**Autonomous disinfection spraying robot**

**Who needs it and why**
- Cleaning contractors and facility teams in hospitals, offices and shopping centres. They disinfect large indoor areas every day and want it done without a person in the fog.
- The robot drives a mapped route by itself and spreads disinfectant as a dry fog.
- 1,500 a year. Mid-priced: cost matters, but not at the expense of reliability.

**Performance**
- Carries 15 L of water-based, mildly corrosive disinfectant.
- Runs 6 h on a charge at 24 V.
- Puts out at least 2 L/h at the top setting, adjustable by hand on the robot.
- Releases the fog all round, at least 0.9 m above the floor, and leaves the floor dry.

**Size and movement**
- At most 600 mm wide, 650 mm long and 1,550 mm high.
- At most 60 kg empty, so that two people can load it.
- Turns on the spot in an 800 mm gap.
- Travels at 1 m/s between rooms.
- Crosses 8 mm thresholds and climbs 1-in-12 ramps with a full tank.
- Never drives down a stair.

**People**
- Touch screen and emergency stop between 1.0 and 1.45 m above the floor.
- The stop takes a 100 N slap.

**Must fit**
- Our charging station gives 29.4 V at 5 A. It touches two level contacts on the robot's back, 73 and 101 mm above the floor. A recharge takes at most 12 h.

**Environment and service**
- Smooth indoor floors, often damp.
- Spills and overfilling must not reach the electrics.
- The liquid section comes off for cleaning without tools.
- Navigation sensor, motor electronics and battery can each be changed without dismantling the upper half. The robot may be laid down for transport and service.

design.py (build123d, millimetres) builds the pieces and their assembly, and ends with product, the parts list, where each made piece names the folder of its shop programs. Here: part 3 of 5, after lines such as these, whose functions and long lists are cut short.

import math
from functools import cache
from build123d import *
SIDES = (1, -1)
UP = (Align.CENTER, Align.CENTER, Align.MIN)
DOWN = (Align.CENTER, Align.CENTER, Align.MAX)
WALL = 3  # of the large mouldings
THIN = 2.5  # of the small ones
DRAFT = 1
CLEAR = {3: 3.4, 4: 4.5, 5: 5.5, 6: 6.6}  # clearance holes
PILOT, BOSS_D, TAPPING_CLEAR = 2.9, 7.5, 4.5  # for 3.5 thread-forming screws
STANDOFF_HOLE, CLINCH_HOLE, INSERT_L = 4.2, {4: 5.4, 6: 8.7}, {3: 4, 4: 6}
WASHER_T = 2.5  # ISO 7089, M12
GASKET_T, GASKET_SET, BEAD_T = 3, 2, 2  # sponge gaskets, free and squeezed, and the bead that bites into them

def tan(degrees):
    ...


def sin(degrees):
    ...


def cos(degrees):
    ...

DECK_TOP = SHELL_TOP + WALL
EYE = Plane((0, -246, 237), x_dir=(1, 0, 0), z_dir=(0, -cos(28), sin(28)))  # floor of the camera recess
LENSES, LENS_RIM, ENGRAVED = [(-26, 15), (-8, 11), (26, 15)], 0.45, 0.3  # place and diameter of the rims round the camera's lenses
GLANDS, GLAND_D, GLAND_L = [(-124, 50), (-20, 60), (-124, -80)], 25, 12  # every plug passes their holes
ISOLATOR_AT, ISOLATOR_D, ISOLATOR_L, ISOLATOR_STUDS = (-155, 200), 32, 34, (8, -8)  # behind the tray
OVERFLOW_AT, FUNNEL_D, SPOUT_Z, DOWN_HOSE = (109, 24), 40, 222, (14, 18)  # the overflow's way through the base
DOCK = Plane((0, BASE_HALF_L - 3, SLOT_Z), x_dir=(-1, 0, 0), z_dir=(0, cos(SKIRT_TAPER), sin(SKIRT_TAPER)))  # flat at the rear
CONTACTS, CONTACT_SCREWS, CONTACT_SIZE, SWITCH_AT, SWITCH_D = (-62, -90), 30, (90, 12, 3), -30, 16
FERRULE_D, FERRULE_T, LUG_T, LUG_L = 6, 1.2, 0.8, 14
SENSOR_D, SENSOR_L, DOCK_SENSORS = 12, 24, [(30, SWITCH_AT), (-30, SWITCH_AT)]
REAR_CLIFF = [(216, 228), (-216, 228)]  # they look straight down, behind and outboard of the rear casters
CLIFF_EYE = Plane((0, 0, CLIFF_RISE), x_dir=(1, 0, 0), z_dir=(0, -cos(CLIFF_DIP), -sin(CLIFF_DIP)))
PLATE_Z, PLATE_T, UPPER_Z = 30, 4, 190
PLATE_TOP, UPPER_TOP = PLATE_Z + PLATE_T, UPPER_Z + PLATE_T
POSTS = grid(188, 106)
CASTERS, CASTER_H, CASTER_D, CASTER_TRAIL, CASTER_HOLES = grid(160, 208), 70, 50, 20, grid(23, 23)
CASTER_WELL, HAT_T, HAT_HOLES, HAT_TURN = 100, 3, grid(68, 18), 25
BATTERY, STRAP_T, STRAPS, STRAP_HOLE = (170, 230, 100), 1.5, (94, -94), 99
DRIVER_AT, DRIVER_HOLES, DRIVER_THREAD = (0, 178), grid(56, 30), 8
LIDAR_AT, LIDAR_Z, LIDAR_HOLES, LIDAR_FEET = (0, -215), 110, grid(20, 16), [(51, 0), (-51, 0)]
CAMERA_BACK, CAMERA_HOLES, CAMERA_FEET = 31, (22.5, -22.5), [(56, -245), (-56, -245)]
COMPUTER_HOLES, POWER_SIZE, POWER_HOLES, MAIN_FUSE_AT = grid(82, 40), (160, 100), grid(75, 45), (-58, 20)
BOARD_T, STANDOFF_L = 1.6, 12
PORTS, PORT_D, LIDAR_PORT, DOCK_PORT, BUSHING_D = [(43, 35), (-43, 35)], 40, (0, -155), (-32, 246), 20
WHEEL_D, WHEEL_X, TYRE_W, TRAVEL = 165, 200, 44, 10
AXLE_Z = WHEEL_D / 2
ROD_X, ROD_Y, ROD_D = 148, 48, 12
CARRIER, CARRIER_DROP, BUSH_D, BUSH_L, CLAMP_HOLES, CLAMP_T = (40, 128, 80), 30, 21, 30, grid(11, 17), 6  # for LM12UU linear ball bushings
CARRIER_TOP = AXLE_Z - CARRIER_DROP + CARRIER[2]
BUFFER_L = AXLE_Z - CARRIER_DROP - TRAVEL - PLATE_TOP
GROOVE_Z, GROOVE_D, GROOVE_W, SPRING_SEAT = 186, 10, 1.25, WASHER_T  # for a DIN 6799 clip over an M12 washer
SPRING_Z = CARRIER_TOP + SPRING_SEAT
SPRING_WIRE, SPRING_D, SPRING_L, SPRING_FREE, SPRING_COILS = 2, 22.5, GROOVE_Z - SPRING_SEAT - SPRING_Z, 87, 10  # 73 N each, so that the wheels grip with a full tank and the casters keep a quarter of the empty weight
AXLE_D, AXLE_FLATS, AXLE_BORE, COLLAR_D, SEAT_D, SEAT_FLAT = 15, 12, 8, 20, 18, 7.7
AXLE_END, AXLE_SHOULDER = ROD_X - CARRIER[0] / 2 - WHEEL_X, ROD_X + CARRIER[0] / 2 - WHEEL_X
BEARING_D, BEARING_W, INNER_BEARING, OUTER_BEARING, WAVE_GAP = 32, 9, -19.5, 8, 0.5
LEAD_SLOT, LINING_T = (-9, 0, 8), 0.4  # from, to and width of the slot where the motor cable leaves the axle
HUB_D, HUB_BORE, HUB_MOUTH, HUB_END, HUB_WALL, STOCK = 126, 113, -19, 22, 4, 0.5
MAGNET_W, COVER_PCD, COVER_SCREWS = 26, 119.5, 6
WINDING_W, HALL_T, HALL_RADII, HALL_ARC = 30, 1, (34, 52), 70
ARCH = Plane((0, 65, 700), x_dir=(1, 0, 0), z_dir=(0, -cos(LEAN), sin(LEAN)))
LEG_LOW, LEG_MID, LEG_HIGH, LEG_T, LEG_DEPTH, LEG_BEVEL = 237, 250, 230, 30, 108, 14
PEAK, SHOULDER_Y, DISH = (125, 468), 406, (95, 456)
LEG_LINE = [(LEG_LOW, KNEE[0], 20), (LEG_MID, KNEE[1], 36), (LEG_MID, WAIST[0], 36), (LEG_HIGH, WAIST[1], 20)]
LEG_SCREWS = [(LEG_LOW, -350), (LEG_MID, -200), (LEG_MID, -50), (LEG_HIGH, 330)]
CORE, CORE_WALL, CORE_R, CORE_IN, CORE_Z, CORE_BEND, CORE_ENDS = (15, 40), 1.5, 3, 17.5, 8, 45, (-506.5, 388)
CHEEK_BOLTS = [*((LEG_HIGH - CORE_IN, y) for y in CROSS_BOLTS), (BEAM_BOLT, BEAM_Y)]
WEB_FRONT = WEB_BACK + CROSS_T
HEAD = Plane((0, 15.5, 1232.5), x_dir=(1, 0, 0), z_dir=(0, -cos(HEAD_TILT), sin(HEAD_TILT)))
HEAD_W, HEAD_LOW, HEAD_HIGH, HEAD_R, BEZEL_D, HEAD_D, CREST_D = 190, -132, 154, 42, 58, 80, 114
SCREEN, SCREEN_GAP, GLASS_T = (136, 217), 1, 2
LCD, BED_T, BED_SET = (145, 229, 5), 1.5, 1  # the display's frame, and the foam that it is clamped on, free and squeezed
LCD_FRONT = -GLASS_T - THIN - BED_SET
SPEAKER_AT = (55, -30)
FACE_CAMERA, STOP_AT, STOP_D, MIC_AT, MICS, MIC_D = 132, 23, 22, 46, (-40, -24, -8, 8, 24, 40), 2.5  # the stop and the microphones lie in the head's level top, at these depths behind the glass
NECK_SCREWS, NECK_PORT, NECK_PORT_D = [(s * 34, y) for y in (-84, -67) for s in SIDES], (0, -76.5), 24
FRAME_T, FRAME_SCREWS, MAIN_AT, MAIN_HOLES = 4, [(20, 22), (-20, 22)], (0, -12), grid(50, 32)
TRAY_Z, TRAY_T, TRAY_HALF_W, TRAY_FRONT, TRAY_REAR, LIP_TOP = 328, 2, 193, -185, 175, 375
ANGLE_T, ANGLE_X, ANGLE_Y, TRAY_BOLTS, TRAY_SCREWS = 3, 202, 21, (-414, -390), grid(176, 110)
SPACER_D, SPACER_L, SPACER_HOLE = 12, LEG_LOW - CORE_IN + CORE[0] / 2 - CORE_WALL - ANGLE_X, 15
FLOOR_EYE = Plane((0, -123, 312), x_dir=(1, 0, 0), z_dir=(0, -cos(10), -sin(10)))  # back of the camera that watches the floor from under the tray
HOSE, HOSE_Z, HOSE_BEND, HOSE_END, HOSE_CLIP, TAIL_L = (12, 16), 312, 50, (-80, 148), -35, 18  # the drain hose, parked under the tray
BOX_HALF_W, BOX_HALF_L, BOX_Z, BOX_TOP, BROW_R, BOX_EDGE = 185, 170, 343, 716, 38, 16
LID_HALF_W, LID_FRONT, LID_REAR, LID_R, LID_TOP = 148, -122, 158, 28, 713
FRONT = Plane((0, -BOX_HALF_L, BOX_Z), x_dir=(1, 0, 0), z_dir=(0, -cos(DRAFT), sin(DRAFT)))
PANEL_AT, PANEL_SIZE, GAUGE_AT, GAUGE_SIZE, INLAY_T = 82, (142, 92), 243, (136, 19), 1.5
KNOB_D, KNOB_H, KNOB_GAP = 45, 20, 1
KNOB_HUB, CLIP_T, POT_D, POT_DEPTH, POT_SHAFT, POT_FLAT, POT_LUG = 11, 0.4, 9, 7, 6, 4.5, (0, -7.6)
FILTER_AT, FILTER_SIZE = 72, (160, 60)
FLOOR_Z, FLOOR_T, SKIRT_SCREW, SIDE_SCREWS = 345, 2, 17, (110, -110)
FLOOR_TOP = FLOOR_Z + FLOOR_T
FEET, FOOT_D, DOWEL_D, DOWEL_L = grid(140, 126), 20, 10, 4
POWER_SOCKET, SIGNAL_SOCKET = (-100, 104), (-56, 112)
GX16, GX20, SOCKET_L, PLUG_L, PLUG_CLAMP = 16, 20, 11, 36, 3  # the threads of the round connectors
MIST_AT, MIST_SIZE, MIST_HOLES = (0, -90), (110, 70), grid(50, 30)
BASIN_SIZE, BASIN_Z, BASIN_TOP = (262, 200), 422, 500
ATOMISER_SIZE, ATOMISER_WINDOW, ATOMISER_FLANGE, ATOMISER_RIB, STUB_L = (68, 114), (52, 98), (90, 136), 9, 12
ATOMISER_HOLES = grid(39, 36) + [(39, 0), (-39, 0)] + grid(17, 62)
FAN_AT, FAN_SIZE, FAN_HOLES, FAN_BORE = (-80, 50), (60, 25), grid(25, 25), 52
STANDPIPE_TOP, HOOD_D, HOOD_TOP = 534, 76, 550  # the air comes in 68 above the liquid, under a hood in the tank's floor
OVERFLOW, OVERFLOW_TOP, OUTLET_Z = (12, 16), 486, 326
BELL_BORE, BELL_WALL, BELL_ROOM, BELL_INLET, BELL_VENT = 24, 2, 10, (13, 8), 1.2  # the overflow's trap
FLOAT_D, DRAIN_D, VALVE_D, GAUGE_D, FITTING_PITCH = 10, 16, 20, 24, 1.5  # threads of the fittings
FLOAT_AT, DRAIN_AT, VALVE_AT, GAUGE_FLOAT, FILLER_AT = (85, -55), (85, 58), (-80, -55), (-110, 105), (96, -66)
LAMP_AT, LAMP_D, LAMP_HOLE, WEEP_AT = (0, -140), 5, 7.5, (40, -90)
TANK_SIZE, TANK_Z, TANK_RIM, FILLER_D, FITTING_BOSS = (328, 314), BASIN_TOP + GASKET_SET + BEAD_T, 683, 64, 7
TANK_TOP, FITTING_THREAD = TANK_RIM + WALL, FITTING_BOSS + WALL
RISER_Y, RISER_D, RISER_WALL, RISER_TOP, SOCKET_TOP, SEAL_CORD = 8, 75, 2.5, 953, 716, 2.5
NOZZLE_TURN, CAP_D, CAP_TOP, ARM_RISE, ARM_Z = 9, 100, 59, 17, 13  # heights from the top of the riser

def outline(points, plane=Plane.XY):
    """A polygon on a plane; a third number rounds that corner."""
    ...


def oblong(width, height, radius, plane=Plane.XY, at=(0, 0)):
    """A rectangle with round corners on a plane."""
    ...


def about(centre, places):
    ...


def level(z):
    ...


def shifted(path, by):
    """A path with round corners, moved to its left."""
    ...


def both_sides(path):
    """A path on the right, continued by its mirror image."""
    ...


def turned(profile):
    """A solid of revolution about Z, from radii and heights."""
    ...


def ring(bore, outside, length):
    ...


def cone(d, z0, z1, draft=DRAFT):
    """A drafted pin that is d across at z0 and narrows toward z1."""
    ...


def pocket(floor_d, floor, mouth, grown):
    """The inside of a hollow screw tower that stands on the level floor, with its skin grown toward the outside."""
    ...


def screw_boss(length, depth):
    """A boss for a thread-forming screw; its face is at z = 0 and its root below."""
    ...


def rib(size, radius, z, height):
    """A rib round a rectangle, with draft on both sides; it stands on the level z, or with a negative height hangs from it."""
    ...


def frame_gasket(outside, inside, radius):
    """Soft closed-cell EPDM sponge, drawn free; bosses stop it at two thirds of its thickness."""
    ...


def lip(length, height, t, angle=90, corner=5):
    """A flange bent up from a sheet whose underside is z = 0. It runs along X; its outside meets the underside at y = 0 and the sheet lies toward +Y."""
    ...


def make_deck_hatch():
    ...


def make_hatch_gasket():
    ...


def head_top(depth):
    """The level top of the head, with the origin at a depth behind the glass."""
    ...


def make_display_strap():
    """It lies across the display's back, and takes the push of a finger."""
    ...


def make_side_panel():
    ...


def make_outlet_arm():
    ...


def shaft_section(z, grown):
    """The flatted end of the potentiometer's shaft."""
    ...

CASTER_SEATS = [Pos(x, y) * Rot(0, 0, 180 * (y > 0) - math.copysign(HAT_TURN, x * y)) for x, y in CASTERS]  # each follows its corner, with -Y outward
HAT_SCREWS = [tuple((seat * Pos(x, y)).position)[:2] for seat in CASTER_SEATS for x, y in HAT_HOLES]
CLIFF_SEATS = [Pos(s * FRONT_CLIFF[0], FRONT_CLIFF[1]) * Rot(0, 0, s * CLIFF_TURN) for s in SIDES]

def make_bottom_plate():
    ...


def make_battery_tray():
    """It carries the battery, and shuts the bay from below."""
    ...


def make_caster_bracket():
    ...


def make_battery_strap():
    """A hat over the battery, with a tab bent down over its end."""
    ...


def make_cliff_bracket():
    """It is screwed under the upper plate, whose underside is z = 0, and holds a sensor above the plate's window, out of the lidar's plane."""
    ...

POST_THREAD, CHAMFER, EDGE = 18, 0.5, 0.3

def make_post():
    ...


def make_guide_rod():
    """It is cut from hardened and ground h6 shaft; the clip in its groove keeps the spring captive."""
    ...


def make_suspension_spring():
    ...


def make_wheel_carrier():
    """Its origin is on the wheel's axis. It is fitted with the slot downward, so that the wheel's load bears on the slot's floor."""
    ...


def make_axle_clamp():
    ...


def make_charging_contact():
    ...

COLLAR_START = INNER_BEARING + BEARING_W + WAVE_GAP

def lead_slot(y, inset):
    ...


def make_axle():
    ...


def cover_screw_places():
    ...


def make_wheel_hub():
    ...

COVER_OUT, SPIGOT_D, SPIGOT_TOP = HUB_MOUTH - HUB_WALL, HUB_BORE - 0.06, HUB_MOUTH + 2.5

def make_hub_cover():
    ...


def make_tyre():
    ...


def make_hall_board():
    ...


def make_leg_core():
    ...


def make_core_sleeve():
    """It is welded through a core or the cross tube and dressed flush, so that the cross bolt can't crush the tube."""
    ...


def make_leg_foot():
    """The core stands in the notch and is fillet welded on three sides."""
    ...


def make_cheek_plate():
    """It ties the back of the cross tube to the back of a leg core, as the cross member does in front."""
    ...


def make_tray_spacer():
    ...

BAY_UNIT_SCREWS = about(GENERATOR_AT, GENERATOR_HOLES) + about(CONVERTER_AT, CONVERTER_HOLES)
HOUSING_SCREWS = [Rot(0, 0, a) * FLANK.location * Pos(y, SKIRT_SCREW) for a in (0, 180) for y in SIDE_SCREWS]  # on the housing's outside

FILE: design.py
def make_box_floor():
    """Its four flanges lean in with the housing's walls. The bay drains round the two pipes."""
    half_w, half_l = BOX_HALF_W - WALL - 0.1, BOX_HALF_L - WALL - 0.1
    lips = [(Rot(0, 0, a) * Pos(0, -reach), span) for a, reach, span in ((0, half_l, 310), (90, half_w, 280), (180, half_l, 310), (270, half_w, 280))]
    with BuildPart() as part:
        extrude(oblong(2 * half_w, 2 * half_l, BOX_EDGE), FLOOR_T)
        for place, span in lips:
            with Locations(place):
                Box(span + 2 * FLOOR_T, 6 * FLOOR_T, 3 * FLOOR_T, mode=Mode.SUBTRACT)
                add(lip(span, 25, FLOOR_T, 90 + DRAFT))
        for places, d in ((FEET, CLEAR[5]), ([POWER_SOCKET], GX20 + 0.3), ([SIGNAL_SOCKET], GX16 + 0.3), ([DRAIN_AT, OVERFLOW_AT], DRAIN_D + 4),
                          (about(MIST_AT, MIST_HOLES), STANDOFF_HOLE), (BAY_UNIT_SCREWS, CLINCH_HOLE[4])):
            with Locations(*places):
                Hole(d / 2, 2 * FLOOR_T)
        with Locations(*[Pos(0, 0, -FLOOR_Z) * place for place in HOUSING_SCREWS]):
            Hole(CLINCH_HOLE[4] / 2, 8)
    return part.part


FOOT_H = FLOOR_Z - TRAY_Z - TRAY_T


def make_box_foot():
    """It stands on z = 0, with its dowel in the tray."""
    with BuildPart() as part:
        Cylinder(FOOT_D / 2, FOOT_H, align=UP)
        Cylinder(DOWEL_D / 2, DOWEL_L, align=DOWN)
        chamfer(part.edges().sort_by(Axis.Z)[0], 2 * CHAMFER)
        Hole(5 / 2)
    return part.part


def tub(size, radius, top, bottom, inset):
    """A tub with draft, whose size is given at its top; with an inset, the room in it."""
    section = lambda z: oblong(*(v - 2 * inset - 2 * (top - z) * tan(DRAFT) for v in size), radius - inset, level(z))
    with BuildPart() as part:
        loft([section(bottom + inset), section(top + inset)], ruled=True)
        fillet(part.edges().group_by(Axis.Z)[0], 6 - inset)
    return part.part


@cache
def basin_body(inset):
    """The basin with its legs and all that lies over its flange; with an inset, the room in it."""
    with BuildPart() as part:
        add(tub(BASIN_SIZE, 24, BASIN_TOP, BASIN_Z, inset))
        with Locations((0, 0, BASIN_TOP - WALL + inset)):
            Box(600, 600, 100, align=UP)
        with Locations(*FEET):
            add(pocket(17, FLOOR_TOP, BASIN_TOP + 1, WALL - inset))
        with Locations(FAN_AT):
            add(cone(FAN_BORE + 2 * inset, BASIN_Z - STUB_L - 1, STANDPIPE_TOP), mode=Mode.SUBTRACT)
    return part.part


def make_basin():
    seat = BASIN_Z - STUB_L
    with BuildPart() as part:
        add(basin_body(0))
        add(basin_body(WALL), mode=Mode.SUBTRACT)
        extrude(oblong(320, 292, 22), STANDPIPE_TOP, mode=Mode.INTERSECT)
        # The tank stands on a rim over each leg, and lifts off once the housing is off; a rib keeps its gasket in place
        add(rib([v + 14.1 for v in BASIN_SIZE], 31.05, BASIN_TOP, GASKET_T))
        with Locations(*FEET):
            add(cone(27, BASIN_TOP - 1, TANK_Z))
            add(pocket(17, FLOOR_TOP, TANK_Z + 1, 0), mode=Mode.SUBTRACT)
        # Fan seat under the air standpipe, and bosses for the fan and the atomiser; a deep rib ties the latter, and keeps the floor flat on the gasket
        with Locations(FAN_AT):
            add(cone(FAN_BORE + 2 * THIN, BASIN_Z + 1, seat))
        with Locations(*[Plane((x, y, seat), z_dir=(0, 0, -1)) for x, y in about((0, RISER_Y), ATOMISER_HOLES)]):
            add(screw_boss(STUB_L + 1, STUB_L))
        with Locations(*[Plane((x, y, seat), z_dir=(0, 0, -1)) for x, y in about(FAN_AT, FAN_HOLES)]):
            add(screw_boss(STUB_L + 1, STUB_L))
        with Locations((0, RISER_Y)):
            add(rib([v + 4.4 for v in ATOMISER_SIZE], 20.2, BASIN_Z, -ATOMISER_RIB))
        with Locations(FAN_AT):
            add(cone(FAN_BORE, seat - 1, STANDPIPE_TOP), mode=Mode.SUBTRACT)
        extrude(oblong(*ATOMISER_WINDOW, 10, level(BASIN_Z), (0, RISER_Y)), WALL, mode=Mode.SUBTRACT)
        for at, d in ((FLOAT_AT, FLOAT_D + 0.4), (DRAIN_AT, DRAIN_D + 0.4), (OVERFLOW_AT, OVERFLOW[1] + 0.1)):
            with Locations((*at, BASIN_Z)):
                Hole(d / 2, WALL + 1)
        with Locations(*[(x, y, FLOOR_TOP) for x, y in FEET]):
            Hole(CLEAR[5] / 2, WALL + 1)
    return part.part


def make_overflow_pipe():
    """It is welded through the basin's floor; its mouth stands 20 above the liquid, 48 below the air inlet."""
    return ring(*OVERFLOW, OVERFLOW_TOP - OUTLET_Z)


BELL_H = OVERFLOW_TOP + BELL_ROOM - BASIN_Z - WALL


def bell_body(inset):
    """The overflow bell as a solid, standing on z = 0; with an inset, the room in it."""
    return cone(BELL_BORE + 2 * (BELL_WALL - inset), 0, BELL_H + BELL_WALL - inset)


def bell_inlets():
    width, height = BELL_INLET
    with BuildPart() as part:
        extrude(outline(both_sides([(width / 2 + height * tan(5), 0), (width / 2, height, 2)]), Plane.XZ), BELL_BORE, both=True)
    return part.part


def make_overflow_bell():
    """It stands over the overflow pipe, with its inlets 33 under the liquid, which shuts the fog in; the pinhole keeps it from siphoning."""
    pipe = OVERFLOW[1] / 2 + 0.2
    with BuildPart() as ribs:  # they centre it on the pipe
        with BuildSketch(level(BELL_H)):
            with PolarLocations(pipe + 2, 4, 45):
                Rectangle(4.4, 1.6)
        extrude(amount=-2 * BELL_ROOM, taper=0.6)
        add(bell_body(BELL_WALL / 2), mode=Mode.INTERSECT)
    with BuildPart() as part:
        add(bell_body(0))
        add([bell_body(BELL_WALL), bell_inlets()], mode=Mode.SUBTRACT)
        add(ribs.part)
        Hole(BELL_VENT / 2)
    return part.part


def make_basin_gasket():
    return frame_gasket([v + 10 for v in BASIN_SIZE], [v - 2 * WALL for v in BASIN_SIZE], 21)


def make_atomiser_gasket():
    return frame_gasket(ATOMISER_SIZE, ATOMISER_WINDOW, 10)


@cache
def tank_body(inset):
    """The tank as a solid, with the mist chimney through it and the hood over the air inlet; with an inset, the room in it."""
    with BuildPart() as part:
        add(tub(TANK_SIZE, 30, TANK_RIM, TANK_Z, inset))
        with Locations((0, RISER_Y)):
            add(cone(RISER_D + 2 * inset, TANK_Z - 1, TANK_RIM + 5), mode=Mode.SUBTRACT)
        with Locations(FAN_AT):
            add(cone(HOOD_D + 2 * inset, TANK_Z - 1, HOOD_TOP + inset), mode=Mode.SUBTRACT)
    return part.part


def fitting_hole(d, z0, z1):
    """The cored hole that is tapped for a fitting; its pin comes from z0."""
    return cone(d - FITTING_PITCH, z0, z1, 0.6)


def tank_moulding():
    with BuildPart() as part:
        add(tank_body(0))
        add(tank_body(WALL), mode=Mode.SUBTRACT)
        # A rib locates it in the basin, and a bead bites into the gasket
        add([rib([v - 2 * WALL - 0.6 for v in BASIN_SIZE], 21, TANK_Z, -9), rib([v + 2 * BEAD_T for v in BASIN_SIZE], 26, TANK_Z, -BEAD_T)])
        with Locations(VALVE_AT):
            add(cone(VALVE_D + 6.5, TANK_Z, TANK_Z - FITTING_BOSS))
            add(fitting_hole(VALVE_D, TANK_Z - FITTING_BOSS, TANK_Z + WALL), mode=Mode.SUBTRACT)
    return part.part


def make_tank():
    """It is clarified, so that the lamp shows the liquid's level in the window; the feed valve screws in from below."""
    with BuildPart() as part:
        add(tank_moulding())
        with Locations((*VALVE_AT, TANK_Z)):
            Hole(VALVE_D / 2, FITTING_BOSS)
    return part.part


FILLER_H, SEAL_BORE, SEAL_DEPTH, RETAINER_STEP, RETAINER_H = 14, RISER_D + 1.6 * SEAL_CORD, 5.5, 1.5, 7
LEDGE_Z = LID_TOP - 2 * WALL


def spill_rim(z, inset):
    reach = LID_HALF_W - inset
    return outline(both_sides([(reach, LID_FRONT + inset, LID_R - inset), (reach, LID_REAR - inset, 13 - inset)]), level(z))


def tank_top_moulding():
    top, r = SOCKET_TOP - TANK_RIM, RISER_D / 2
    with BuildPart() as rim:
        extrude(spill_rim(WALL, 3), LEDGE_Z - TANK_TOP, taper=DRAFT)
        extrude(spill_rim(WALL, 5.2), LEDGE_Z - TANK_TOP, taper=-0.6, mode=Mode.SUBTRACT)
        extrude(oblong(20, 5, 1, level(LEDGE_Z - TANK_RIM - 5), (-LID_HALF_W, GAUGE_FLOAT[1])), 5, taper=-5, mode=Mode.SUBTRACT)
    with BuildPart() as part:
        extrude(oblong(*TANK_SIZE, 30), WALL)
        add(rib([v - 2 * WALL - 0.4 for v in TANK_SIZE], 27, 0, -5))
        # The housing bears on the rim, which catches what misses the filler; the weep hole leads it into the tank
        add(rim.part)
        for at, d in ((WEEP_AT, 4), (LAMP_AT, LAMP_HOLE)):
            with Locations(at):
                Hole(d / 2, WALL + 1)
        with Locations((0, RISER_Y)):
            add(turned([(r + 0.1, WALL), (r + 4.1, WALL), (r + 3.8, top), (SEAL_BORE / 2 + 0.06, top), (SEAL_BORE / 2, top - SEAL_DEPTH), (r + 0.4, top - SEAL_DEPTH)]))
            Hole(r - WALL, WALL + 1)
        with Locations(FILLER_AT):
            add(cone(FILLER_D + 2 * THIN, WALL, WALL + FILLER_H))
            add(cone(FILLER_D - 1, -1, WALL + FILLER_H, -DRAFT), mode=Mode.SUBTRACT)
        with Locations(GAUGE_FLOAT):
            add(cone(GAUGE_D + 6.5, WALL, WALL + FITTING_BOSS))
            add(fitting_hole(GAUGE_D, WALL + FITTING_BOSS, 0), mode=Mode.SUBTRACT)
    return part.part


def make_tank_top():
    """It lies on the tank's rim and chimney at z = 0, and is hot-plate welded to both; the level sensor screws in from above."""
    with BuildPart() as part:
        add(tank_top_moulding())
        with Locations((*GAUGE_FLOAT, WALL)):
            Hole(GAUGE_D / 2, FITTING_BOSS)
    return part.part


def retainer_bore():
    """Radii and heights of the retainer's inside: a land, and a funnel of 30 degrees."""
    land = RISER_D / 2 + 0.4
    return [(land + (RETAINER_H - 1) * tan(30), RETAINER_H), (land, 1), (land, -RETAINER_STEP)]


def make_seal_retainer():
    """Welded into the riser's socket, whose top is z = 0, it shuts the O-ring's groove and leads the riser in."""
    bore = retainer_bore()
    return turned([*bore, (SEAL_BORE / 2, -RETAINER_STEP), (SEAL_BORE / 2, 0), (RISER_D / 2 + 3.8, 0), (bore[0][0] + 2.1, RETAINER_H - 1.5), (bore[0][0] + 2.1, RETAINER_H)])


CAP_BORE = FILLER_D + 2 * THIN - 0.8


def filler_cap_body(inset):
    return cone(CAP_BORE + 2 * (2 - inset), -inset, FILLER_H + 2 - inset)


def make_filler_cap():
    """It is soft, and is stretched over the filler neck; the small hole vents the tank."""
    with BuildPart() as part:
        add(filler_cap_body(0))
        add(cone(CAP_BORE, 0, FILLER_H), mode=Mode.SUBTRACT)
        split(bisect_by=level(2), keep=Keep.TOP)
        Hole(1)
    return part.part

# ---------------------------------------------------------------- standard parts and bought units

def socket_screw(d, length, head):
    """A screw with a hexagon socket, from the profile of its head."""
    height = head[-1][1]
    with BuildPart() as part:
        add(turned([(0, -length), (0.4 * d, -length), (d / 2, 0.12 * d - length), (d / 2, 0), *head, (0, height)]))
        with BuildSketch(level(height)):
            RegularPolygon(0.32 * d, 6, major_radius=False)
        extrude(amount=-0.55 * height, mode=Mode.SUBTRACT)
    return part.part


@cache
def button_screw(d, length):
    r, h = {3: 2.85, 4: 3.8, 5: 4.75, 6: 5.25}[d], 0.55 * d
    return socket_screw(d, length, [(r, 0), (r, 0.15 * h), (0.82 * r, 0.6 * h), (0.45 * r, h)])


@cache
def cap_screw(d, length):
    return socket_screw(d, length, [(5 * d / 6, 0), (5 * d / 6, 0.9 * d), (0.75 * d, d)])


def flanged_screw(length):
    """ISO 7380-2, M6."""
    return socket_screw(6, length, [(6.8, 0), (6.8, 1.2), (5, 1.2), (4.2, 2.4), (2.7, 3.3)])


@cache
def tapping_screw(length):
    with BuildPart() as part:
        add(turned([(0, -length), (0.35, -length), (1.75, 2.8 - length), (1.75, 0), (3.3, 0), (3.3, 1.6), (2.25, 2.9), (0, 2.9)]))
        for angle in (0, 90):
            with Locations((0, 0, 2.9)):
                Box(3.6, 0.8, 3, rotation=(0, 0, angle), mode=Mode.SUBTRACT)
    return part.part


@cache
def nut(d, flats, height, collar=0):
    with BuildPart() as part:
        with BuildSketch():
            RegularPolygon(flats / 2, 6, major_radius=False)
        extrude(amount=height)
        if collar:
            Cylinder(0.46 * flats, height + collar, align=UP)
        Hole(d / 2)
    return part.part


def thumb_screw(d, length, head, height):
    """A screw with a knurled head."""
    with BuildPart() as part:
        add(turned([(0, -length), (0.4 * d, -length), (d / 2, 0.12 * d - length), (d / 2, 0), (head / 2, 0), (head / 2, height - 1), (head / 2 - 1, height), (0, height)]))
        with Locations((0, 0, 1.5)), PolarLocations(head / 2 + 0.3, 12):
            Cylinder(head / 14, height, align=UP, mode=Mode.SUBTRACT)
    return part.part


def bushing(d, wall, squeeze=0):
    """A snap-in cable bushing for a hole in a wall, with its flange on z = 0 and its barb behind the wall; a sealing one has a land that is tight by the squeeze."""
    bore = d / 2 - 1.5
    land = [(bore - squeeze, 0), (bore - squeeze, -wall)] if squeeze else []
    return turned([(bore, -wall - 2), (d / 2 - 0.3, -wall - 2), (d / 2 + 0.6, -wall), (d / 2, -wall), (d / 2, 0), (d / 2 + 2, 0), (d / 2 + 2, 1.5), (bore, 1.5), *land])


def clinch_nut(d, outside, height):
    return turned([(d / 2, -0.9), (CLINCH_HOLE[d] / 2, -0.9), (CLINCH_HOLE[d] / 2, 0), (outside / 2, 0), (outside / 2, height), (d / 2, height)])


def make_rod_clip():
    """An E-clip; its mouth faces +X."""
    with BuildPart() as part:
        add(ring(GROOVE_D, 20, GROOVE_W - 0.05))
        Box(GROOVE_D, 8.7, 4, align=(Align.MIN, Align.CENTER, Align.CENTER), mode=Mode.SUBTRACT)
    return part.part


def split_gland(cable):
    """It opens along its slit, and shuts round a finished lead; so does its nut."""
    with BuildPart() as part:
        add(turned([(0, -GLAND_L), (GLAND_D / 2, -GLAND_L), (GLAND_D / 2, 0), (13, 0), (13, 15), (7, 20), (0, 20)]))
        add(nut(GLAND_D, 29, 6))
        Hole(cable / 2 + 0.05)
        Box(GLAND_D, 0.2, 4 * GLAND_L, align=(Align.MIN, Align.CENTER, Align.CENTER), mode=Mode.SUBTRACT)
    return part.part


def make_cable_lug():
    """A ring terminal that lies on z = 0, with its barrel toward -X."""
    with BuildPart() as part:
        with BuildSketch():
            Circle(4.5)
            Rectangle(LUG_L, 3, align=(Align.MAX, Align.CENTER))
            Circle(4.3 / 2, mode=Mode.SUBTRACT)
        extrude(amount=LUG_T)
        with Locations(Plane((-LUG_L, 0, 2.2), z_dir=(1, 0, 0))):
            Cylinder(2, 7, align=UP)
    return part.part


def drill_up(places, d, depth):
    """Holes that rise from z = 0."""
    return [Cylinder(d / 2, depth, align=UP, mode=Mode.PRIVATE).moved(Pos(x, y)) for x, y in places]


def make_caster_plate():
    """Its top is z = 0."""
    with BuildPart() as part:
        extrude(oblong(58, 58, 5), -2.5)
        Cylinder(18, 8, align=DOWN)
        Cylinder(5, 14, align=DOWN)
        with Locations(*CASTER_HOLES):
            Hole(CLEAR[5] / 2)
    return part.part


CASTER_DROP = CASTER_D / 2 - CASTER_H


def make_caster_fork():
    with BuildPart() as part:
        extrude(outline([(-16, -13), (18, -13), (CASTER_TRAIL + 9, CASTER_DROP - 7, 6), (CASTER_TRAIL - 6, CASTER_DROP - 7, 6)], Plane.YZ), 13.5, both=True)
        with Locations((0, 0, -16)):
            Box(22, 100, 60, align=DOWN, mode=Mode.SUBTRACT)
        add(cone(40, -14.5, -8.1, 12))
        Cylinder(5.05, 14.1, align=DOWN, mode=Mode.SUBTRACT)
        with Locations((0, CASTER_TRAIL, CASTER_DROP)):
            Cylinder(3, 30, rotation=(0, 90, 0))
    return part.part


def make_caster_wheel():
    r = CASTER_D / 2
    return turned([(3.05, -10.8), (8, -10.8), (9, -7), (r - 8, -7), (r - 7, -10), (r, -10, 4), (r, 10, 4), (r - 7, 10), (r - 8, 7), (9, 7), (8, 10.8), (3.05, 10.8)])


def make_stator():
    """27 wound teeth on a pressed spider with a flatted bore, with the terminal of the motor cable."""
    with BuildPart() as part:
        with BuildSketch():
            Circle(51)
            Circle(30, mode=Mode.SUBTRACT)
            with PolarLocations(50, 27, 180 / 27):
                Rectangle(8, 2, mode=Mode.SUBTRACT)
        extrude(amount=MAGNET_W / 2 - 2, both=True)
        with PolarLocations(39.5, 27):
            Box(15, 7, WINDING_W)
        add(turned([(SEAT_D / 2, 0.1), (14, 0.1), (14, 2), (31, 2), (31, 5), (14, 5), (12, OUTER_BEARING - 0.5), (SEAT_D / 2, OUTER_BEARING - 0.5)]))
        with Locations((0, -SEAT_FLAT - 1, 0.1)):
            Box(10, 2, OUTER_BEARING - 0.6, align=UP)
        with Locations((0, 19, 2)):
            Box(14, 6, 9, align=DOWN)
    return part.part


def make_slot_grommet():
    """It lines the slot where the motor cable leaves the axle."""
    with BuildPart() as part:
        extrude(lead_slot(AXLE_BORE / 2, 0), (AXLE_BORE - COLLAR_D) / 2 - 1)
        extrude(lead_slot(0, LINING_T), -COLLAR_D, mode=Mode.SUBTRACT)
    return part.part


def make_magnet_ring():
    with BuildPart() as part:
        with BuildSketch():
            Circle(HUB_BORE / 2 - 0.03)
            Circle(51.5, mode=Mode.SUBTRACT)
            with PolarLocations(52, 30):
                Rectangle(4, 1, mode=Mode.SUBTRACT)
        extrude(amount=MAGNET_W / 2, both=True)
    return part.part


def make_encoder_head():
    with BuildPart() as part:
        with Locations((0, -25, 2)):
            Box(12, 7, 0.5 - HUB_MOUTH - 1, align=DOWN)
    return part.part


DRIVER_SIZE, COMPUTER_SIZE, GENERATOR_SIZE, CONVERTER_SIZE, SOCKET_H = (128, 96, 31), (150, 100, 38), (120, 60, 40), (74, 74, 32), 6

# The keyed sockets of each unit, with the way they face
BATTERY_SOCKETS = dict(supply=((-50, -60, BATTERY[2]), (0, 0, 1)))
DRIVER_SOCKETS = {name: ((x, -42, DRIVER_SIZE[2]), (0, 0, 1)) for name, x in dict(supply=16, enable=0, can=-16, right=56, left=-56, right_sensors=40, left_sensors=-40).items()}
COMPUTER_SOCKETS = {name: ((x, s * COMPUTER_SIZE[1] / 2, 19), (0, s, 0)) for name, (x, s) in
                    dict(control=(-66, 1), rear=(-34, 1), mist=(0, 1), can=(30, 1), supply=(48, 1), head=(66, 1), floor=(-60, -1), front=(-22, -1), lidar=(0, -1), camera=(60, -1)).items()}
GENERATOR_SOCKETS = {name: ((x, -GENERATOR_SIZE[1] / 2, 16), (0, -1, 0)) for name, x in dict(supply=15, output=-10, duty=40).items()}
CONVERTER_SOCKETS = {name: ((x, CONVERTER_SIZE[1] / 2, 16), (0, 1, 0)) for name, x in dict(supply=-15, output=18).items()}
LIDAR_SOCKETS = dict(data=((0, 31, 24), (0, 1, 0)))


def with_sockets(case, sockets):
    with BuildPart() as part:
        add(case)
        with Locations(*[Plane(at, x_dir=(1, 0, 0), z_dir=way) for at, way in sockets.values()]):
            Box(13, 8, 2 * SOCKET_H)
            with Locations((0, 4, 0)):
                Box(4, 3, 2 * SOCKET_H)
    return part.part


def make_battery():
    with BuildPart() as part:
        extrude(oblong(*BATTERY[:2], 8), BATTERY[2])
        fillet(part.edges().group_by(Axis.Z)[-1], 4)
    return with_sockets(part.part, BATTERY_SOCKETS)


def flanged_case(size, holes, radius=3):
    """A case on two mounting flanges."""
    with BuildPart() as part:
        extrude(oblong(*size[:2], radius), size[2])
        extrude(oblong(2 * holes[0][0] + 10, size[1], radius), 2)
        with Locations(*holes):
            Hole(CLEAR[4] / 2)
    return part.part


def finned(case, size, sockets):
    with BuildPart() as part:
        add(case)
        with Locations((0, 0, size[2])), GridLocations(8, 0, int(size[0] / 8) - 2, 1):
            Box(4.5, size[1] - 28, 16, mode=Mode.SUBTRACT)
    return with_sockets(part.part, sockets)


def make_motor_driver():
    """It is screwed on from below, through the tapped holes in its base."""
    with BuildPart() as case:
        extrude(oblong(*DRIVER_SIZE[:2], 3), DRIVER_SIZE[2])
        add(drill_up(DRIVER_HOLES, 4, DRIVER_THREAD), mode=Mode.SUBTRACT)
    return finned(case.part, DRIVER_SIZE, DRIVER_SOCKETS)


def make_computer():
    with BuildPart() as part:
        add(flanged_case(COMPUTER_SIZE, COMPUTER_HOLES))
        with BuildSketch(level(COMPUTER_SIZE[2])):  # the guard of its fan
            for r, mode in ((30, Mode.ADD), (25, Mode.SUBTRACT), (22, Mode.ADD), (17, Mode.SUBTRACT), (14, Mode.ADD), (9, Mode.SUBTRACT)):
                Circle(r, mode=mode)
            with PolarLocations(0, 2, angular_range=180):
                Rectangle(64, 3, mode=Mode.SUBTRACT)
        extrude(amount=-4, mode=Mode.SUBTRACT)
    return with_sockets(part.part, COMPUTER_SOCKETS)


def make_lidar():
    with BuildPart() as part:
        extrude(oblong(62, 62, 6), 48)
        add(turned([(0, 48), (28, 48), (25, 74, 3), (0, 74)]))
        add(drill_up(LIDAR_HOLES, 3, 7), mode=Mode.SUBTRACT)
    return with_sockets(part.part, LIDAR_SOCKETS)


def make_depth_camera():
    with BuildPart() as part:
        with BuildSketch():
            SlotOverall(90, 25)
        extrude(amount=25)
        with Locations(*[(x, 0, 25) for x, d in LENSES]):
            Hole(4, 1)
        add(drill_up([(x, 0) for x in CAMERA_HOLES], 3, 7), mode=Mode.SUBTRACT)
    return part.part


def panel_unit(flange, thread, body=(), bore=0):
    """A unit for a round hole: a flange (diameter, height) above z = 0, a thread (diameter, length) below, and what else stands on its axis as (diameter, from, to)."""
    with BuildPart() as part:
        for d, start, end in ((flange[0], 0, flange[1]), (thread[0], -thread[1], 0), *body):
            with Locations((0, 0, start)):
                Cylinder(d / 2, end - start, align=UP)
        if bore:
            Hole(bore / 2)
    return part.part


def hollowed(shape, d, start, end):
    with BuildPart() as part:
        add(shape)
        with Locations((0, 0, start)):
            Cylinder(d / 2, end - start, align=UP, mode=Mode.SUBTRACT)
    return part.part


def round_socket(d):
    """A GX socket with a thread of that size."""
    return hollowed(panel_unit((d + 3, 2), (d, SOCKET_L), [(d - 1, 2, 8)]), d - 4, 0, 8)


def round_plug(d, cable):
    """Its plug, with the bore of the cable clamp."""
    r = d / 2
    return hollowed(turned([(0, 0), (r - 2, 0), (r - 2, 8), (r + 1, 8), (r + 1, 18), (r - 0.5, 18), (r - 0.5, 30), (r - 3, PLUG_L), (0, PLUG_L)]), cable, PLUG_L - PLUG_CLAMP, PLUG_L)


def make_isolator():
    """Its flange seals on z = 0, and its two studs point down."""
    with BuildPart() as part:
        add(hollowed(hollowed(panel_unit((40, 6), (ISOLATOR_D, 14), [(30, 6 - ISOLATOR_L, -14)]), 10.1, -8, 6), 14.1, -10.1, -8))
        with Locations(*[(x, 0, -ISOLATOR_L) for x in ISOLATOR_STUDS]):
            Cylinder(3, 6, align=UP)
    return part.part


def make_isolator_knob():
    with BuildPart() as part:
        add(turned([(0, -10), (7, -10), (7, -8.1), (5, -8.1), (5, 6.1), (17, 6.1), (16, 10), (0, 10)]))
        extrude(oblong(10, 31, 4, level(10)), 14, taper=4)
    return part.part


STOP_TRAVEL = 4


def make_stop_button():
    """A red mushroom head; its stem runs in the switch, between a collar and the head."""
    return turned([(0, -10), (7, -10), (7, -8), (5, -8), (5, 8 + STOP_TRAVEL), (16, 8 + STOP_TRAVEL), (16, 17), (10, 21, 10), (0, 21)])


def make_stop_switch():
    return hollowed(hollowed(panel_unit((28, 8), (STOP_D, 14), [(20, -36, -14)]), 10.1, -8, 8), 14.1, -10 - STOP_TRAVEL, -8)


def make_potentiometer():
    """Its body lies behind the wall, whose inside is z = 0."""
    with BuildPart() as part:
        Cylinder(9, POT_DEPTH, align=DOWN)
        Cylinder(POT_D / 2, 7, align=UP)
        with Locations(POT_LUG):
            Cylinder(1.2, 1.2, align=UP)
        with Locations((0, 0, -5)):
            Cylinder(POT_SHAFT / 2 + 0.03, 20, align=UP, mode=Mode.SUBTRACT)
    return part.part


def make_potentiometer_shaft():
    end = WALL + KNOB_GAP + KNOB_H - THIN
    with BuildPart() as part:
        with Locations((0, 0, -5)):
            Cylinder(POT_SHAFT / 2, end + 5, align=UP)
        with Locations((0, POT_FLAT - POT_SHAFT / 2, 9)):
            Box(POT_SHAFT, POT_SHAFT, end, align=(Align.CENTER, Align.MIN, Align.MIN), mode=Mode.SUBTRACT)
    return part.part


def make_knob_clip():
    with BuildPart() as part:
        extrude(shaft_section(KNOB_HUB, CLIP_T), KNOB_H - THIN - KNOB_HUB)
        extrude(shaft_section(KNOB_HUB, -0.015), KNOB_H, mode=Mode.SUBTRACT)
        with Locations((0, -POT_SHAFT / 2, 0)):
            Box(1, 2, KNOB_H, align=UP, mode=Mode.SUBTRACT)
    return part.part


def make_display():
    """Its touch glass is z = 0, flush with the face plate."""
    with BuildPart() as part:
        extrude(oblong(*SCREEN, 2), LCD_FRONT)
        extrude(oblong(*LCD[:2], 2, level(LCD_FRONT)), -LCD[2])
    return part.part


def slab(width, length, height, radius=1):
    with BuildPart() as part:
        extrude(oblong(width, length, radius), height)
    return part.part


def make_face_camera():
    """Its front is z = 0; the lens stands in the bezel's hole."""
    with BuildPart() as part:
        extrude(oblong(30, 16, 2), -6)
        Cylinder(3.7, GLASS_T + THIN - 0.3, align=UP)
    return part.part


def make_speaker():
    with BuildPart() as part:
        extrude(oblong(70, 26, 4), -12)
        with BuildSketch():
            SlotOverall(60, 18)
        extrude(amount=-2, mode=Mode.SUBTRACT)
    return part.part


MAIN_H = 5


def make_head_board():
    """A processor board on four spacers, with its shield and sockets."""
    with BuildPart() as part:
        with Locations(*MAIN_HOLES):
            Cylinder(3, MAIN_H - BOARD_T, align=UP)
        extrude(oblong(112, 76, 3, level(MAIN_H - BOARD_T)), BOARD_T)
        extrude(oblong(50, 40, 1, level(MAIN_H)), 5)
        for y in (33, -33):
            extrude(oblong(70, 8, 0.5, level(MAIN_H), (0, y)), 9)
        with Locations(*MAIN_HOLES):
            Hole(CLEAR[3] / 2)
    return part.part


def make_atomiser():
    """Six discs in a stainless body; z = 0 is the top of its flange."""
    top = STUB_L - GASKET_SET
    with BuildPart() as part:
        extrude(oblong(*ATOMISER_SIZE, 18, level(-8)), 8 + top)
        extrude(oblong(*ATOMISER_FLANGE, 24), -2)
        with Locations((0, 0, top)), GridLocations(25, 31, 2, 3):
            Hole(10, 2)
        with Locations(*ATOMISER_HOLES):
            Hole(TAPPING_CLEAR / 2)
    return part.part


def make_fan_frame():
    """Its outlet is z = 0; four struts at the inlet carry the motor."""
    side, height = FAN_SIZE
    with BuildPart() as part:
        extrude(oblong(side, side, 4), -height)
        Hole(side / 2 - 1.5)
        with Locations(*FAN_HOLES):
            Hole(TAPPING_CLEAR / 2)
        with BuildSketch(level(-height)):
            Circle(13)
            with PolarLocations(0, 2, angular_range=180):
                Rectangle(side - 1, 3)
        extrude(amount=3)
        with Locations((0, 0, -height)):
            Cylinder(9, height - 6, align=UP)
    return part.part


def make_fan_rotor():
    with BuildPart() as blade:
        with Locations((19, 0, -11.5)):
            Box(15, 1.2, 17, rotation=(48, 0, 0))
    with BuildPart() as part:
        add(turned([(9.05, -21), (13, -21), (13, -2), (0, -2), (0, -5.9), (9.05, -5.9)]))
        with PolarLocations(0, 7):
            add(blade.part)
    return part.part


def make_air_filter():
    """A louvred case that snaps into the wall, whose outside is z = 0. The mat lies in it."""
    width, height = (v - 0.4 for v in FILTER_SIZE)
    with BuildPart() as part:
        extrude(oblong(width + 12, height + 12, 4), 10)
        extrude(oblong(width, height, 3), -WALL - 2)
        extrude(outline(both_sides([(height / 2 + 0.7, -WALL), (height / 2 - 0.3, -WALL - 2)]), Plane.YZ), width / 4, both=True)
        extrude(oblong(width - 3, height - 3, 1.5, level(8)), -20, mode=Mode.SUBTRACT)
        with BuildSketch():
            with GridLocations(width / 2, 8, 2, 7):
                SlotOverall(width / 2 - 6, 5)
        extrude(amount=10, mode=Mode.SUBTRACT)
    return part.part


TAIL_D, DRAIN_BORE, STUB_D, ELBOW_REACH = HOSE[0] + 0.6, 9, 14, 12


def make_drain_elbow():
    """Its socket opens upward and its hose tail points along +Y; their axes meet in the origin."""
    floor = OUTLET_Z - HOSE_Z
    with BuildPart() as part:
        add(turned([(0, -9), (9, -9), (9, floor - 3), (11, floor - 3), (11, floor + 14), (STUB_D / 2, floor + 14), (STUB_D / 2, floor), (0, floor)]))
        with Locations(Plane((0, 0, 0), z_dir=(0, 1, 0))):
            Cylinder(8, ELBOW_REACH, align=UP)
            Cylinder(TAIL_D / 2, ELBOW_REACH + TAIL_L, align=UP)
            Cylinder(DRAIN_BORE / 2 - 0.1, ELBOW_REACH + TAIL_L, align=UP, mode=Mode.SUBTRACT)
        with Locations((0, 0, -DRAIN_BORE / 2)):
            Cylinder(DRAIN_BORE / 2, 2 * floor, align=UP, mode=Mode.SUBTRACT)
    return part.part


def make_drain_hose():
    """Taken out of its clip, it reaches with its tap nearly 50 beyond the back of the base."""
    start = (DRAIN_AT[0], DRAIN_AT[1] + ELBOW_REACH)
    with BuildPart() as part:
        with BuildLine() as path:
            FilletPolyline(start, (start[0], HOSE_END[1]), HOSE_END, radius=HOSE_BEND)
        with BuildSketch(Plane((*start, 0), z_dir=(0, 1, 0))):
            Circle(HOSE[1] / 2)
            Circle(HOSE[0] / 2, mode=Mode.SUBTRACT)
        sweep(path=path.wire())
    return part.part


TAP_L, TAP_BORE, TAP_PLUG = 36, 8, 14


def make_tap_body():
    """The plug turns about Z; the hose tail points along +X."""
    with BuildPart() as part:
        with Locations(Plane.YZ):
            Cylinder(10, TAP_L - 12)
            with Locations((0, 0, TAIL_L / 2 - 6)):
                Cylinder(TAIL_D / 2, TAP_L + TAIL_L)
            Hole(TAP_BORE / 2)
        with Locations((0, 0, 6)):
            Cylinder(TAP_PLUG / 2 + 0.05, 20, align=DOWN, mode=Mode.SUBTRACT)
    return part.part


def make_tap_plug():
    with BuildPart() as part:
        with Locations((0, 0, 5.9)):
            Cylinder(TAP_PLUG / 2, 17, align=DOWN)
        extrude(oblong(8, 34, 3, level(-11), (0, -8)), -4)
        with Locations(Plane.XZ):
            Hole(TAP_BORE / 2)
    return part.part


def make_hose_holder():
    """It hangs from z = 0 and opens downward; the hose runs along X."""
    drop = TRAY_Z - HOSE_Z
    with BuildPart() as part:
        with Locations(Plane((0, 0, -drop), z_dir=(1, 0, 0))):
            Cylinder(HOSE[1] / 2 + 1.5, 12)
        Cylinder(5, drop, align=DOWN)
        with Locations(Plane((0, 0, -drop), z_dir=(1, 0, 0))):
            Hole(HOSE[1] / 2 - 0.2)
        with Locations((0, 0, -drop)):
            Box(14, HOSE[1] - 2, drop, align=DOWN, mode=Mode.SUBTRACT)
        Cylinder(4 / 2, 7, align=DOWN, mode=Mode.SUBTRACT)
    return part.part


# ---------------------------------------------------------------- cables

def lead(d, *corners, finish="black rubber", on="frame", last=()):
    """A cable along straight runs between corners, each rounded to over three diameters; last names the bodies that carry its last points."""
    points = [Vector(c) for c in corners]
    ways = [(b - a).normalized() for a, b in zip(points, points[1:])]
    through = [(points[0], ways[0])]
    for at, a, b in zip(points[1:], ways, ways[1:]):
        run = 3.4 * d * tan(a.get_angle(b) / 2)
        through += [(at - a * run, a), (at + b * run, b)]
    through.append((points[-1], ways[-1]))
    kept = [through[0]] + [b for a, b in zip(through, through[1:]) if (b[0] - a[0]).length > 1]
    bodies = [on] * (len(kept) - len(last)) + list(last)
    return {"d": d, "finish": finish, "through": [[body, [round(v, 2) for v in at], [round(v, 3) for v in way]] for body, (at, way) in zip(bodies, kept)]}


def twin(d, *corners):
    """A red and a black wire side by side."""
    first, last = (Vector(corners[1]) - Vector(corners[0])).normalized(), (Vector(corners[-1]) - Vector(corners[-2])).normalized()
    across = first.cross(last).normalized() * 0.55 * d
    return [lead(d, *[Vector(c) + across * s for c in corners], finish=finish) for s, finish in zip(SIDES, ("red rubber", "black rubber"))]


def to_the_head(side, depth, x, y):
    """Corners of a cable that runs up behind a leg core, at a depth under the white cover, and along the shoulder to a place in the neck plug."""
    line = shifted([(LEG_LOW, -488), *LEG_LINE, (LEG_HIGH, SHOULDER_Y - 2)], depth)
    back = -18 - depth
    leg = [(side * u, v, -16 if v < 0 else back) for u, v, *_ in line] + [(side * 130, SHOULDER_Y + 4, back)]
    return [*map(ARCH.from_local_coords, leg), *(HEAD.from_local_coords((x, NECK_PORT[1] + y, THIN - HEAD_D - z)) for z in (PLUG_L + 6 + depth, PLUG_L - PLUG_CLAMP))]


def drip_loop(plug, turn, gland):
    """Corners of a cable from a plug under the mist unit to a gland: it hangs lower than the gland's mouth, rises at the turn, and leaves slack for the plug."""
    low, high = DECK_TOP + 17, TRAY_Z - 8
    return [(*plug, FLOOR_Z - PLUG_L + PLUG_CLAMP), (*plug, low), (turn, plug[1], low), (turn, plug[1], high), (*gland, high)]


if __name__ == "__main__":
    FLIP = Rot(180, 0, 0)

    def on(z, places, frame=Location()):
        """Places on a level, facing up."""
        return [frame * Pos(x, y, z) for x, y in places]

    def under(z, places, frame=Location()):
        """Places on a level, facing down."""
        return [place * FLIP for place in on(z, places, frame)]

    arch, head, front, dock, eye = (plane.location for plane in (ARCH, HEAD, FRONT, DOCK, EYE))
    hands = [Location(), Rot(0, 180, 0)]  # the right leg, and the same turned round for the left
    wheels = [Plane((s * WHEEL_X, 0, AXLE_Z), x_dir=(0, s, 0), z_dir=(s, 0, 0)).location for s in SIDES]
    carriers = [Pos(s * ROD_X, 0, AXLE_Z) * FLIP for s in SIDES]
    rods = [(s * ROD_X, t * ROD_Y) for s in SIDES for t in SIDES]
    casters, caster_seats = on(CASTER_H, CASTERS), [seat * Pos(0, 0, CASTER_H) for seat in CASTER_SEATS]
    cliff_seats, isolator = [seat * Pos(0, 0, UPPER_Z) for seat in CLIFF_SEATS], Pos(*ISOLATOR_AT, DECK_TOP)
    cliff_eyes = [seat * CLIFF_EYE.location for seat in cliff_seats]
    floor_eye, sensors = FLOOR_EYE.location, cliff_eyes + under(PLATE_Z, REAR_CLIFF) + on(0, DOCK_SENSORS, dock)
    ferrules = under(-WALL, [(s * CONTACT_SCREWS, h) for s in SIDES for h in CONTACTS], dock)
    lugs = [place * Pos(0, 0, FERRULE_T) for place in ferrules[:2]]
    lidar, nozzle = Pos(*LIDAR_AT, LIDAR_Z), Pos(0, RISER_Y, RISER_TOP) * Rot(0, 0, NOZZLE_TURN)
    knob, stop = front * Pos(0, PANEL_AT, -WALL), head * head_top(STOP_AT).location
    head_frame = head * Pos(0, 0, THIN - HEAD_D)
    (power_socket, signal_socket), neck = under(FLOOR_Z, [POWER_SOCKET, SIGNAL_SOCKET]), head_frame * Pos(*NECK_PORT) * FLIP
    tap = Pos(HOSE_END[0] - TAP_L / 2 + 6, HOSE_END[1], HOSE_Z)
    hose_ends = [Plane((DRAIN_AT[0], DRAIN_AT[1] + ELBOW_REACH, HOSE_Z), z_dir=(0, 1, 0)).location, Plane((*HOSE_END, HOSE_Z), z_dir=(1, 0, 0)).location]
    gauge, lamp = Pos(*GAUGE_FLOAT, TANK_TOP + FITTING_BOSS), Pos(*LAMP_AT, TANK_TOP + 2.5) * FLIP
    fan, atomiser = Pos(*FAN_AT, BASIN_Z - STUB_L), Pos(0, RISER_Y, BASIN_Z - STUB_L)
    power_z, mist_z = UPPER_Z + STANDOFF_L, FLOOR_Z + STANDOFF_L
    flange_depth = (WALL + 0.1) * cos(DRAFT) - (FLOOR_Z - BOX_Z) * sin(DRAFT) + FLOOR_T
    floor_nuts = under(FLOOR_Z, BAY_UNIT_SCREWS) + [place * Pos(0, 0, -flange_depth) * FLIP for place in HOUSING_SCREWS]
    tray_bolts = [arch * hand * Pos(LEG_LOW - CORE_IN + CORE[0] / 2, y, s * CORE_Z) * Rot(0, 90, 0) for hand, s in zip(hands, SIDES) for y in TRAY_BOLTS]
    cross_bolts = on(WEB_FRONT, [(s * x, y) for s in SIDES for x, y in CHEEK_BOLTS], arch)
    cover_screws = [arch * Plane((s * (x - LEG_T + THIN), y, CORE_Z), z_dir=(-s, 0, 0)).location for s in SIDES for x, y in LEG_SCREWS]
    speaker_x = HEAD_W / 2 - THIN - SPEAKER_AT[1] * tan(1.5)
    speakers = [head * Plane((s * speaker_x, *SPEAKER_AT), x_dir=(0, 1, 0), z_dir=(s * cos(1.5), 0, sin(1.5))).location for s in SIDES]

    # Pieces that are used more than once
    caster_bracket, caster_plate, caster_fork, caster_wheel = make_caster_bracket(), make_caster_plate(), make_caster_fork(), make_caster_wheel()
    post, guide_rod, spring, carrier, clamp, strap = make_post(), make_guide_rod(), make_suspension_spring(), make_wheel_carrier(), make_axle_clamp(), make_battery_strap()
    bush, buffer, bump_sleeve = ring(ROD_D + 0.04, BUSH_D - 0.03, BUSH_L), ring(ROD_D - 0.5, 28, BUFFER_L), ring(ROD_D - 0.3, 17, SPRING_L - TRAVEL)
    large_washer, rod_clip, rod_screw, wave_washer = ring(13, 24, WASHER_T), make_rod_clip(), flanged_screw(16), ring(AXLE_D + 0.2, COLLAR_D, WAVE_GAP + 0.2)
    sensor, depth_camera, cheek, display_strap = hollowed(panel_unit((16, 3), (SENSOR_D, SENSOR_L)), 9, 2, 3), make_depth_camera(), make_cheek_plate(), make_display_strap()
    ferrule, lug, contact_washer = panel_unit((11, FERRULE_T), (FERRULE_D, WALL), bore=4.3), make_cable_lug(), ring(4.3, 9, LUG_T)
    hatch_gasket, gland, hose_clip = make_hatch_gasket(), split_gland(4), ring(HOSE[1] - 0.2, HOSE[1] + 1.4, 8)
    inserts = {d: turned([(d / 2, 0), (d / 2, -length), (d / 2 + 0.5, -length), (d / 2 + 0.5, 0)]) for d, length in INSERT_L.items()}
    axle_sleeve, slot_grommet = ring(AXLE_BORE - 2 * LINING_T, AXLE_BORE, LEAD_SLOT[0] - AXLE_END + 1), make_slot_grommet()
    axle, stator, hall_board, encoder_head, encoder_ring = make_axle(), make_stator(), make_hall_board(), make_encoder_head(), ring(44, 56, 2)
    hub, hub_cover, magnets, tyre = make_wheel_hub(), make_hub_cover(), make_magnet_ring(), make_tyre()
    inner_ring, outer_ring = ring(AXLE_D, 20.4, BEARING_W), ring(20.5, BEARING_D, BEARING_W)
    contact, leg_core, leg_foot, sleeve, spacer, hatch = make_charging_contact(), make_leg_core(), make_leg_foot(), make_core_sleeve(), make_tray_spacer(), make_deck_hatch()
    side_panel, box_foot, arm, speaker = make_side_panel(), make_box_foot(), make_outlet_arm(), make_speaker()
    standoff, large_bushing = ring(3, STANDOFF_HOLE, STANDOFF_L), bushing(PORT_D, PLATE_T)
    foot_nut, floor_nut = clinch_nut(6, 11, 4), clinch_nut(4, 7.9, 2)
    large_socket, large_plug, cliff_bracket = round_socket(GX20), round_plug(GX20, 10), make_cliff_bracket()
    small_bushing, spacer_grommet, hatch_screw, box_screw = bushing(BUSHING_D, PLATE_T), bushing(SPACER_HOLE, WALL, 0.35), thumb_screw(4, 8, 14, 7), thumb_screw(5, 8, 22, 10)

    assembly = Compound(children=[
        Pos(0, 0, PLATE_Z) * make_bottom_plate(),  # Bottom plate-1
        *[seat * Pos(0, 0, PLATE_TOP) * caster_bracket for seat in CASTER_SEATS],  # Caster bracket
        *[place * nut(5, 8, 4.7) for seat in caster_seats for place in on(HAT_T, CASTER_HOLES, seat)],  # Caster nut
        *[place * caster_plate for place in caster_seats],  # Caster plate
        *[place * caster_fork for place in casters],  # Caster fork
        *[place * Pos(0, CASTER_TRAIL, CASTER_DROP) * Rot(0, 90, 0) * caster_wheel for place in casters],  # Caster wheel
        *[place * button_screw(5, 12) for seat in caster_seats for place in under(-2.5, CASTER_HOLES, seat)],  # Caster screw

        *[place * button_screw(4, 8) for place in on(PLATE_TOP + HAT_T, HAT_SCREWS)],  # Bracket screw
        *[place * post for place in on(PLATE_TOP, POSTS)],  # Post
        *[place * guide_rod for place in on(PLATE_TOP, rods)],  # Guide rod
        *[place * rod_screw for place in under(PLATE_Z, POSTS + rods)],  # Lower post screw
        *[place * buffer for place in on(PLATE_TOP, rods)],  # Rebound buffer
        *[place * bump_sleeve for place in on(SPRING_Z + TRAVEL, rods)],  # Bump sleeve
        *[place * spring for place in on(SPRING_Z, rods)],  # Suspension spring
        *[place * large_washer for z in (CARRIER_TOP, GROOVE_Z - SPRING_SEAT) for place in on(z, rods)],  # Spring seat
        *[place * rod_clip for place in on(GROOVE_Z, rods)],  # Rod clip
        *[place * carrier for place in carriers],  # Wheel carrier
        *[Pos(x, y, CARRIER_TOP - drop) * bush for x, y in rods for drop in (BUSH_L, CARRIER[2])],  # Guide bush
        *[place * Pos(0, 0, AXLE_FLATS / 2) * clamp for place in carriers],  # Axle clamp
        *[place * cap_screw(6, 20) for frame in carriers for place in on(AXLE_FLATS / 2 + CLAMP_T, CLAMP_HOLES, frame)],  # Clamp screw
        *[wheel * axle for wheel in wheels],  # Axle
        *[wheel * Pos(0, 0, AXLE_END - 2) * axle_sleeve for wheel in wheels],  # Axle sleeve
        *[wheel * slot_grommet for wheel in wheels],  # Slot grommet
        *[wheel * stator for wheel in wheels],  # Motor stator
        *[wheel * Pos(0, 0, -WINDING_W / 2) * Rot(0, 180, 0) * hall_board for wheel in wheels],  # Hall board
        *[wheel * encoder_head for wheel in wheels],  # Encoder head
        *[wheel * Pos(0, 0, z) * inner_ring for wheel in wheels for z in (INNER_BEARING, OUTER_BEARING)],  # Bearing inner ring
        *[wheel * Pos(0, 0, COLLAR_START - WAVE_GAP - 0.2) * wave_washer for wheel in wheels],  # Wave washer
        *[wheel * Pos(0, 0, z) * outer_ring for wheel in wheels for z in (INNER_BEARING, OUTER_BEARING)],  # Bearing outer ring
        *[wheel * hub for wheel in wheels],  # Wheel hub
        *[wheel * magnets for wheel in wheels],  # Motor rotor
        *[wheel * tyre for wheel in wheels],  # Tyre
        *[wheel * hub_cover for wheel in wheels],  # Hub cover
        *[wheel * Pos(0, 0, HUB_MOUTH) * encoder_ring for wheel in wheels],  # Encoder ring
        *[place * button_screw(3, 12) for wheel in wheels for place in under(COVER_OUT, cover_screw_places(), wheel)],  # Hub screw
        Pos(0, 0, PLATE_Z - PLATE_T) * make_battery_tray(),  # Battery tray-1
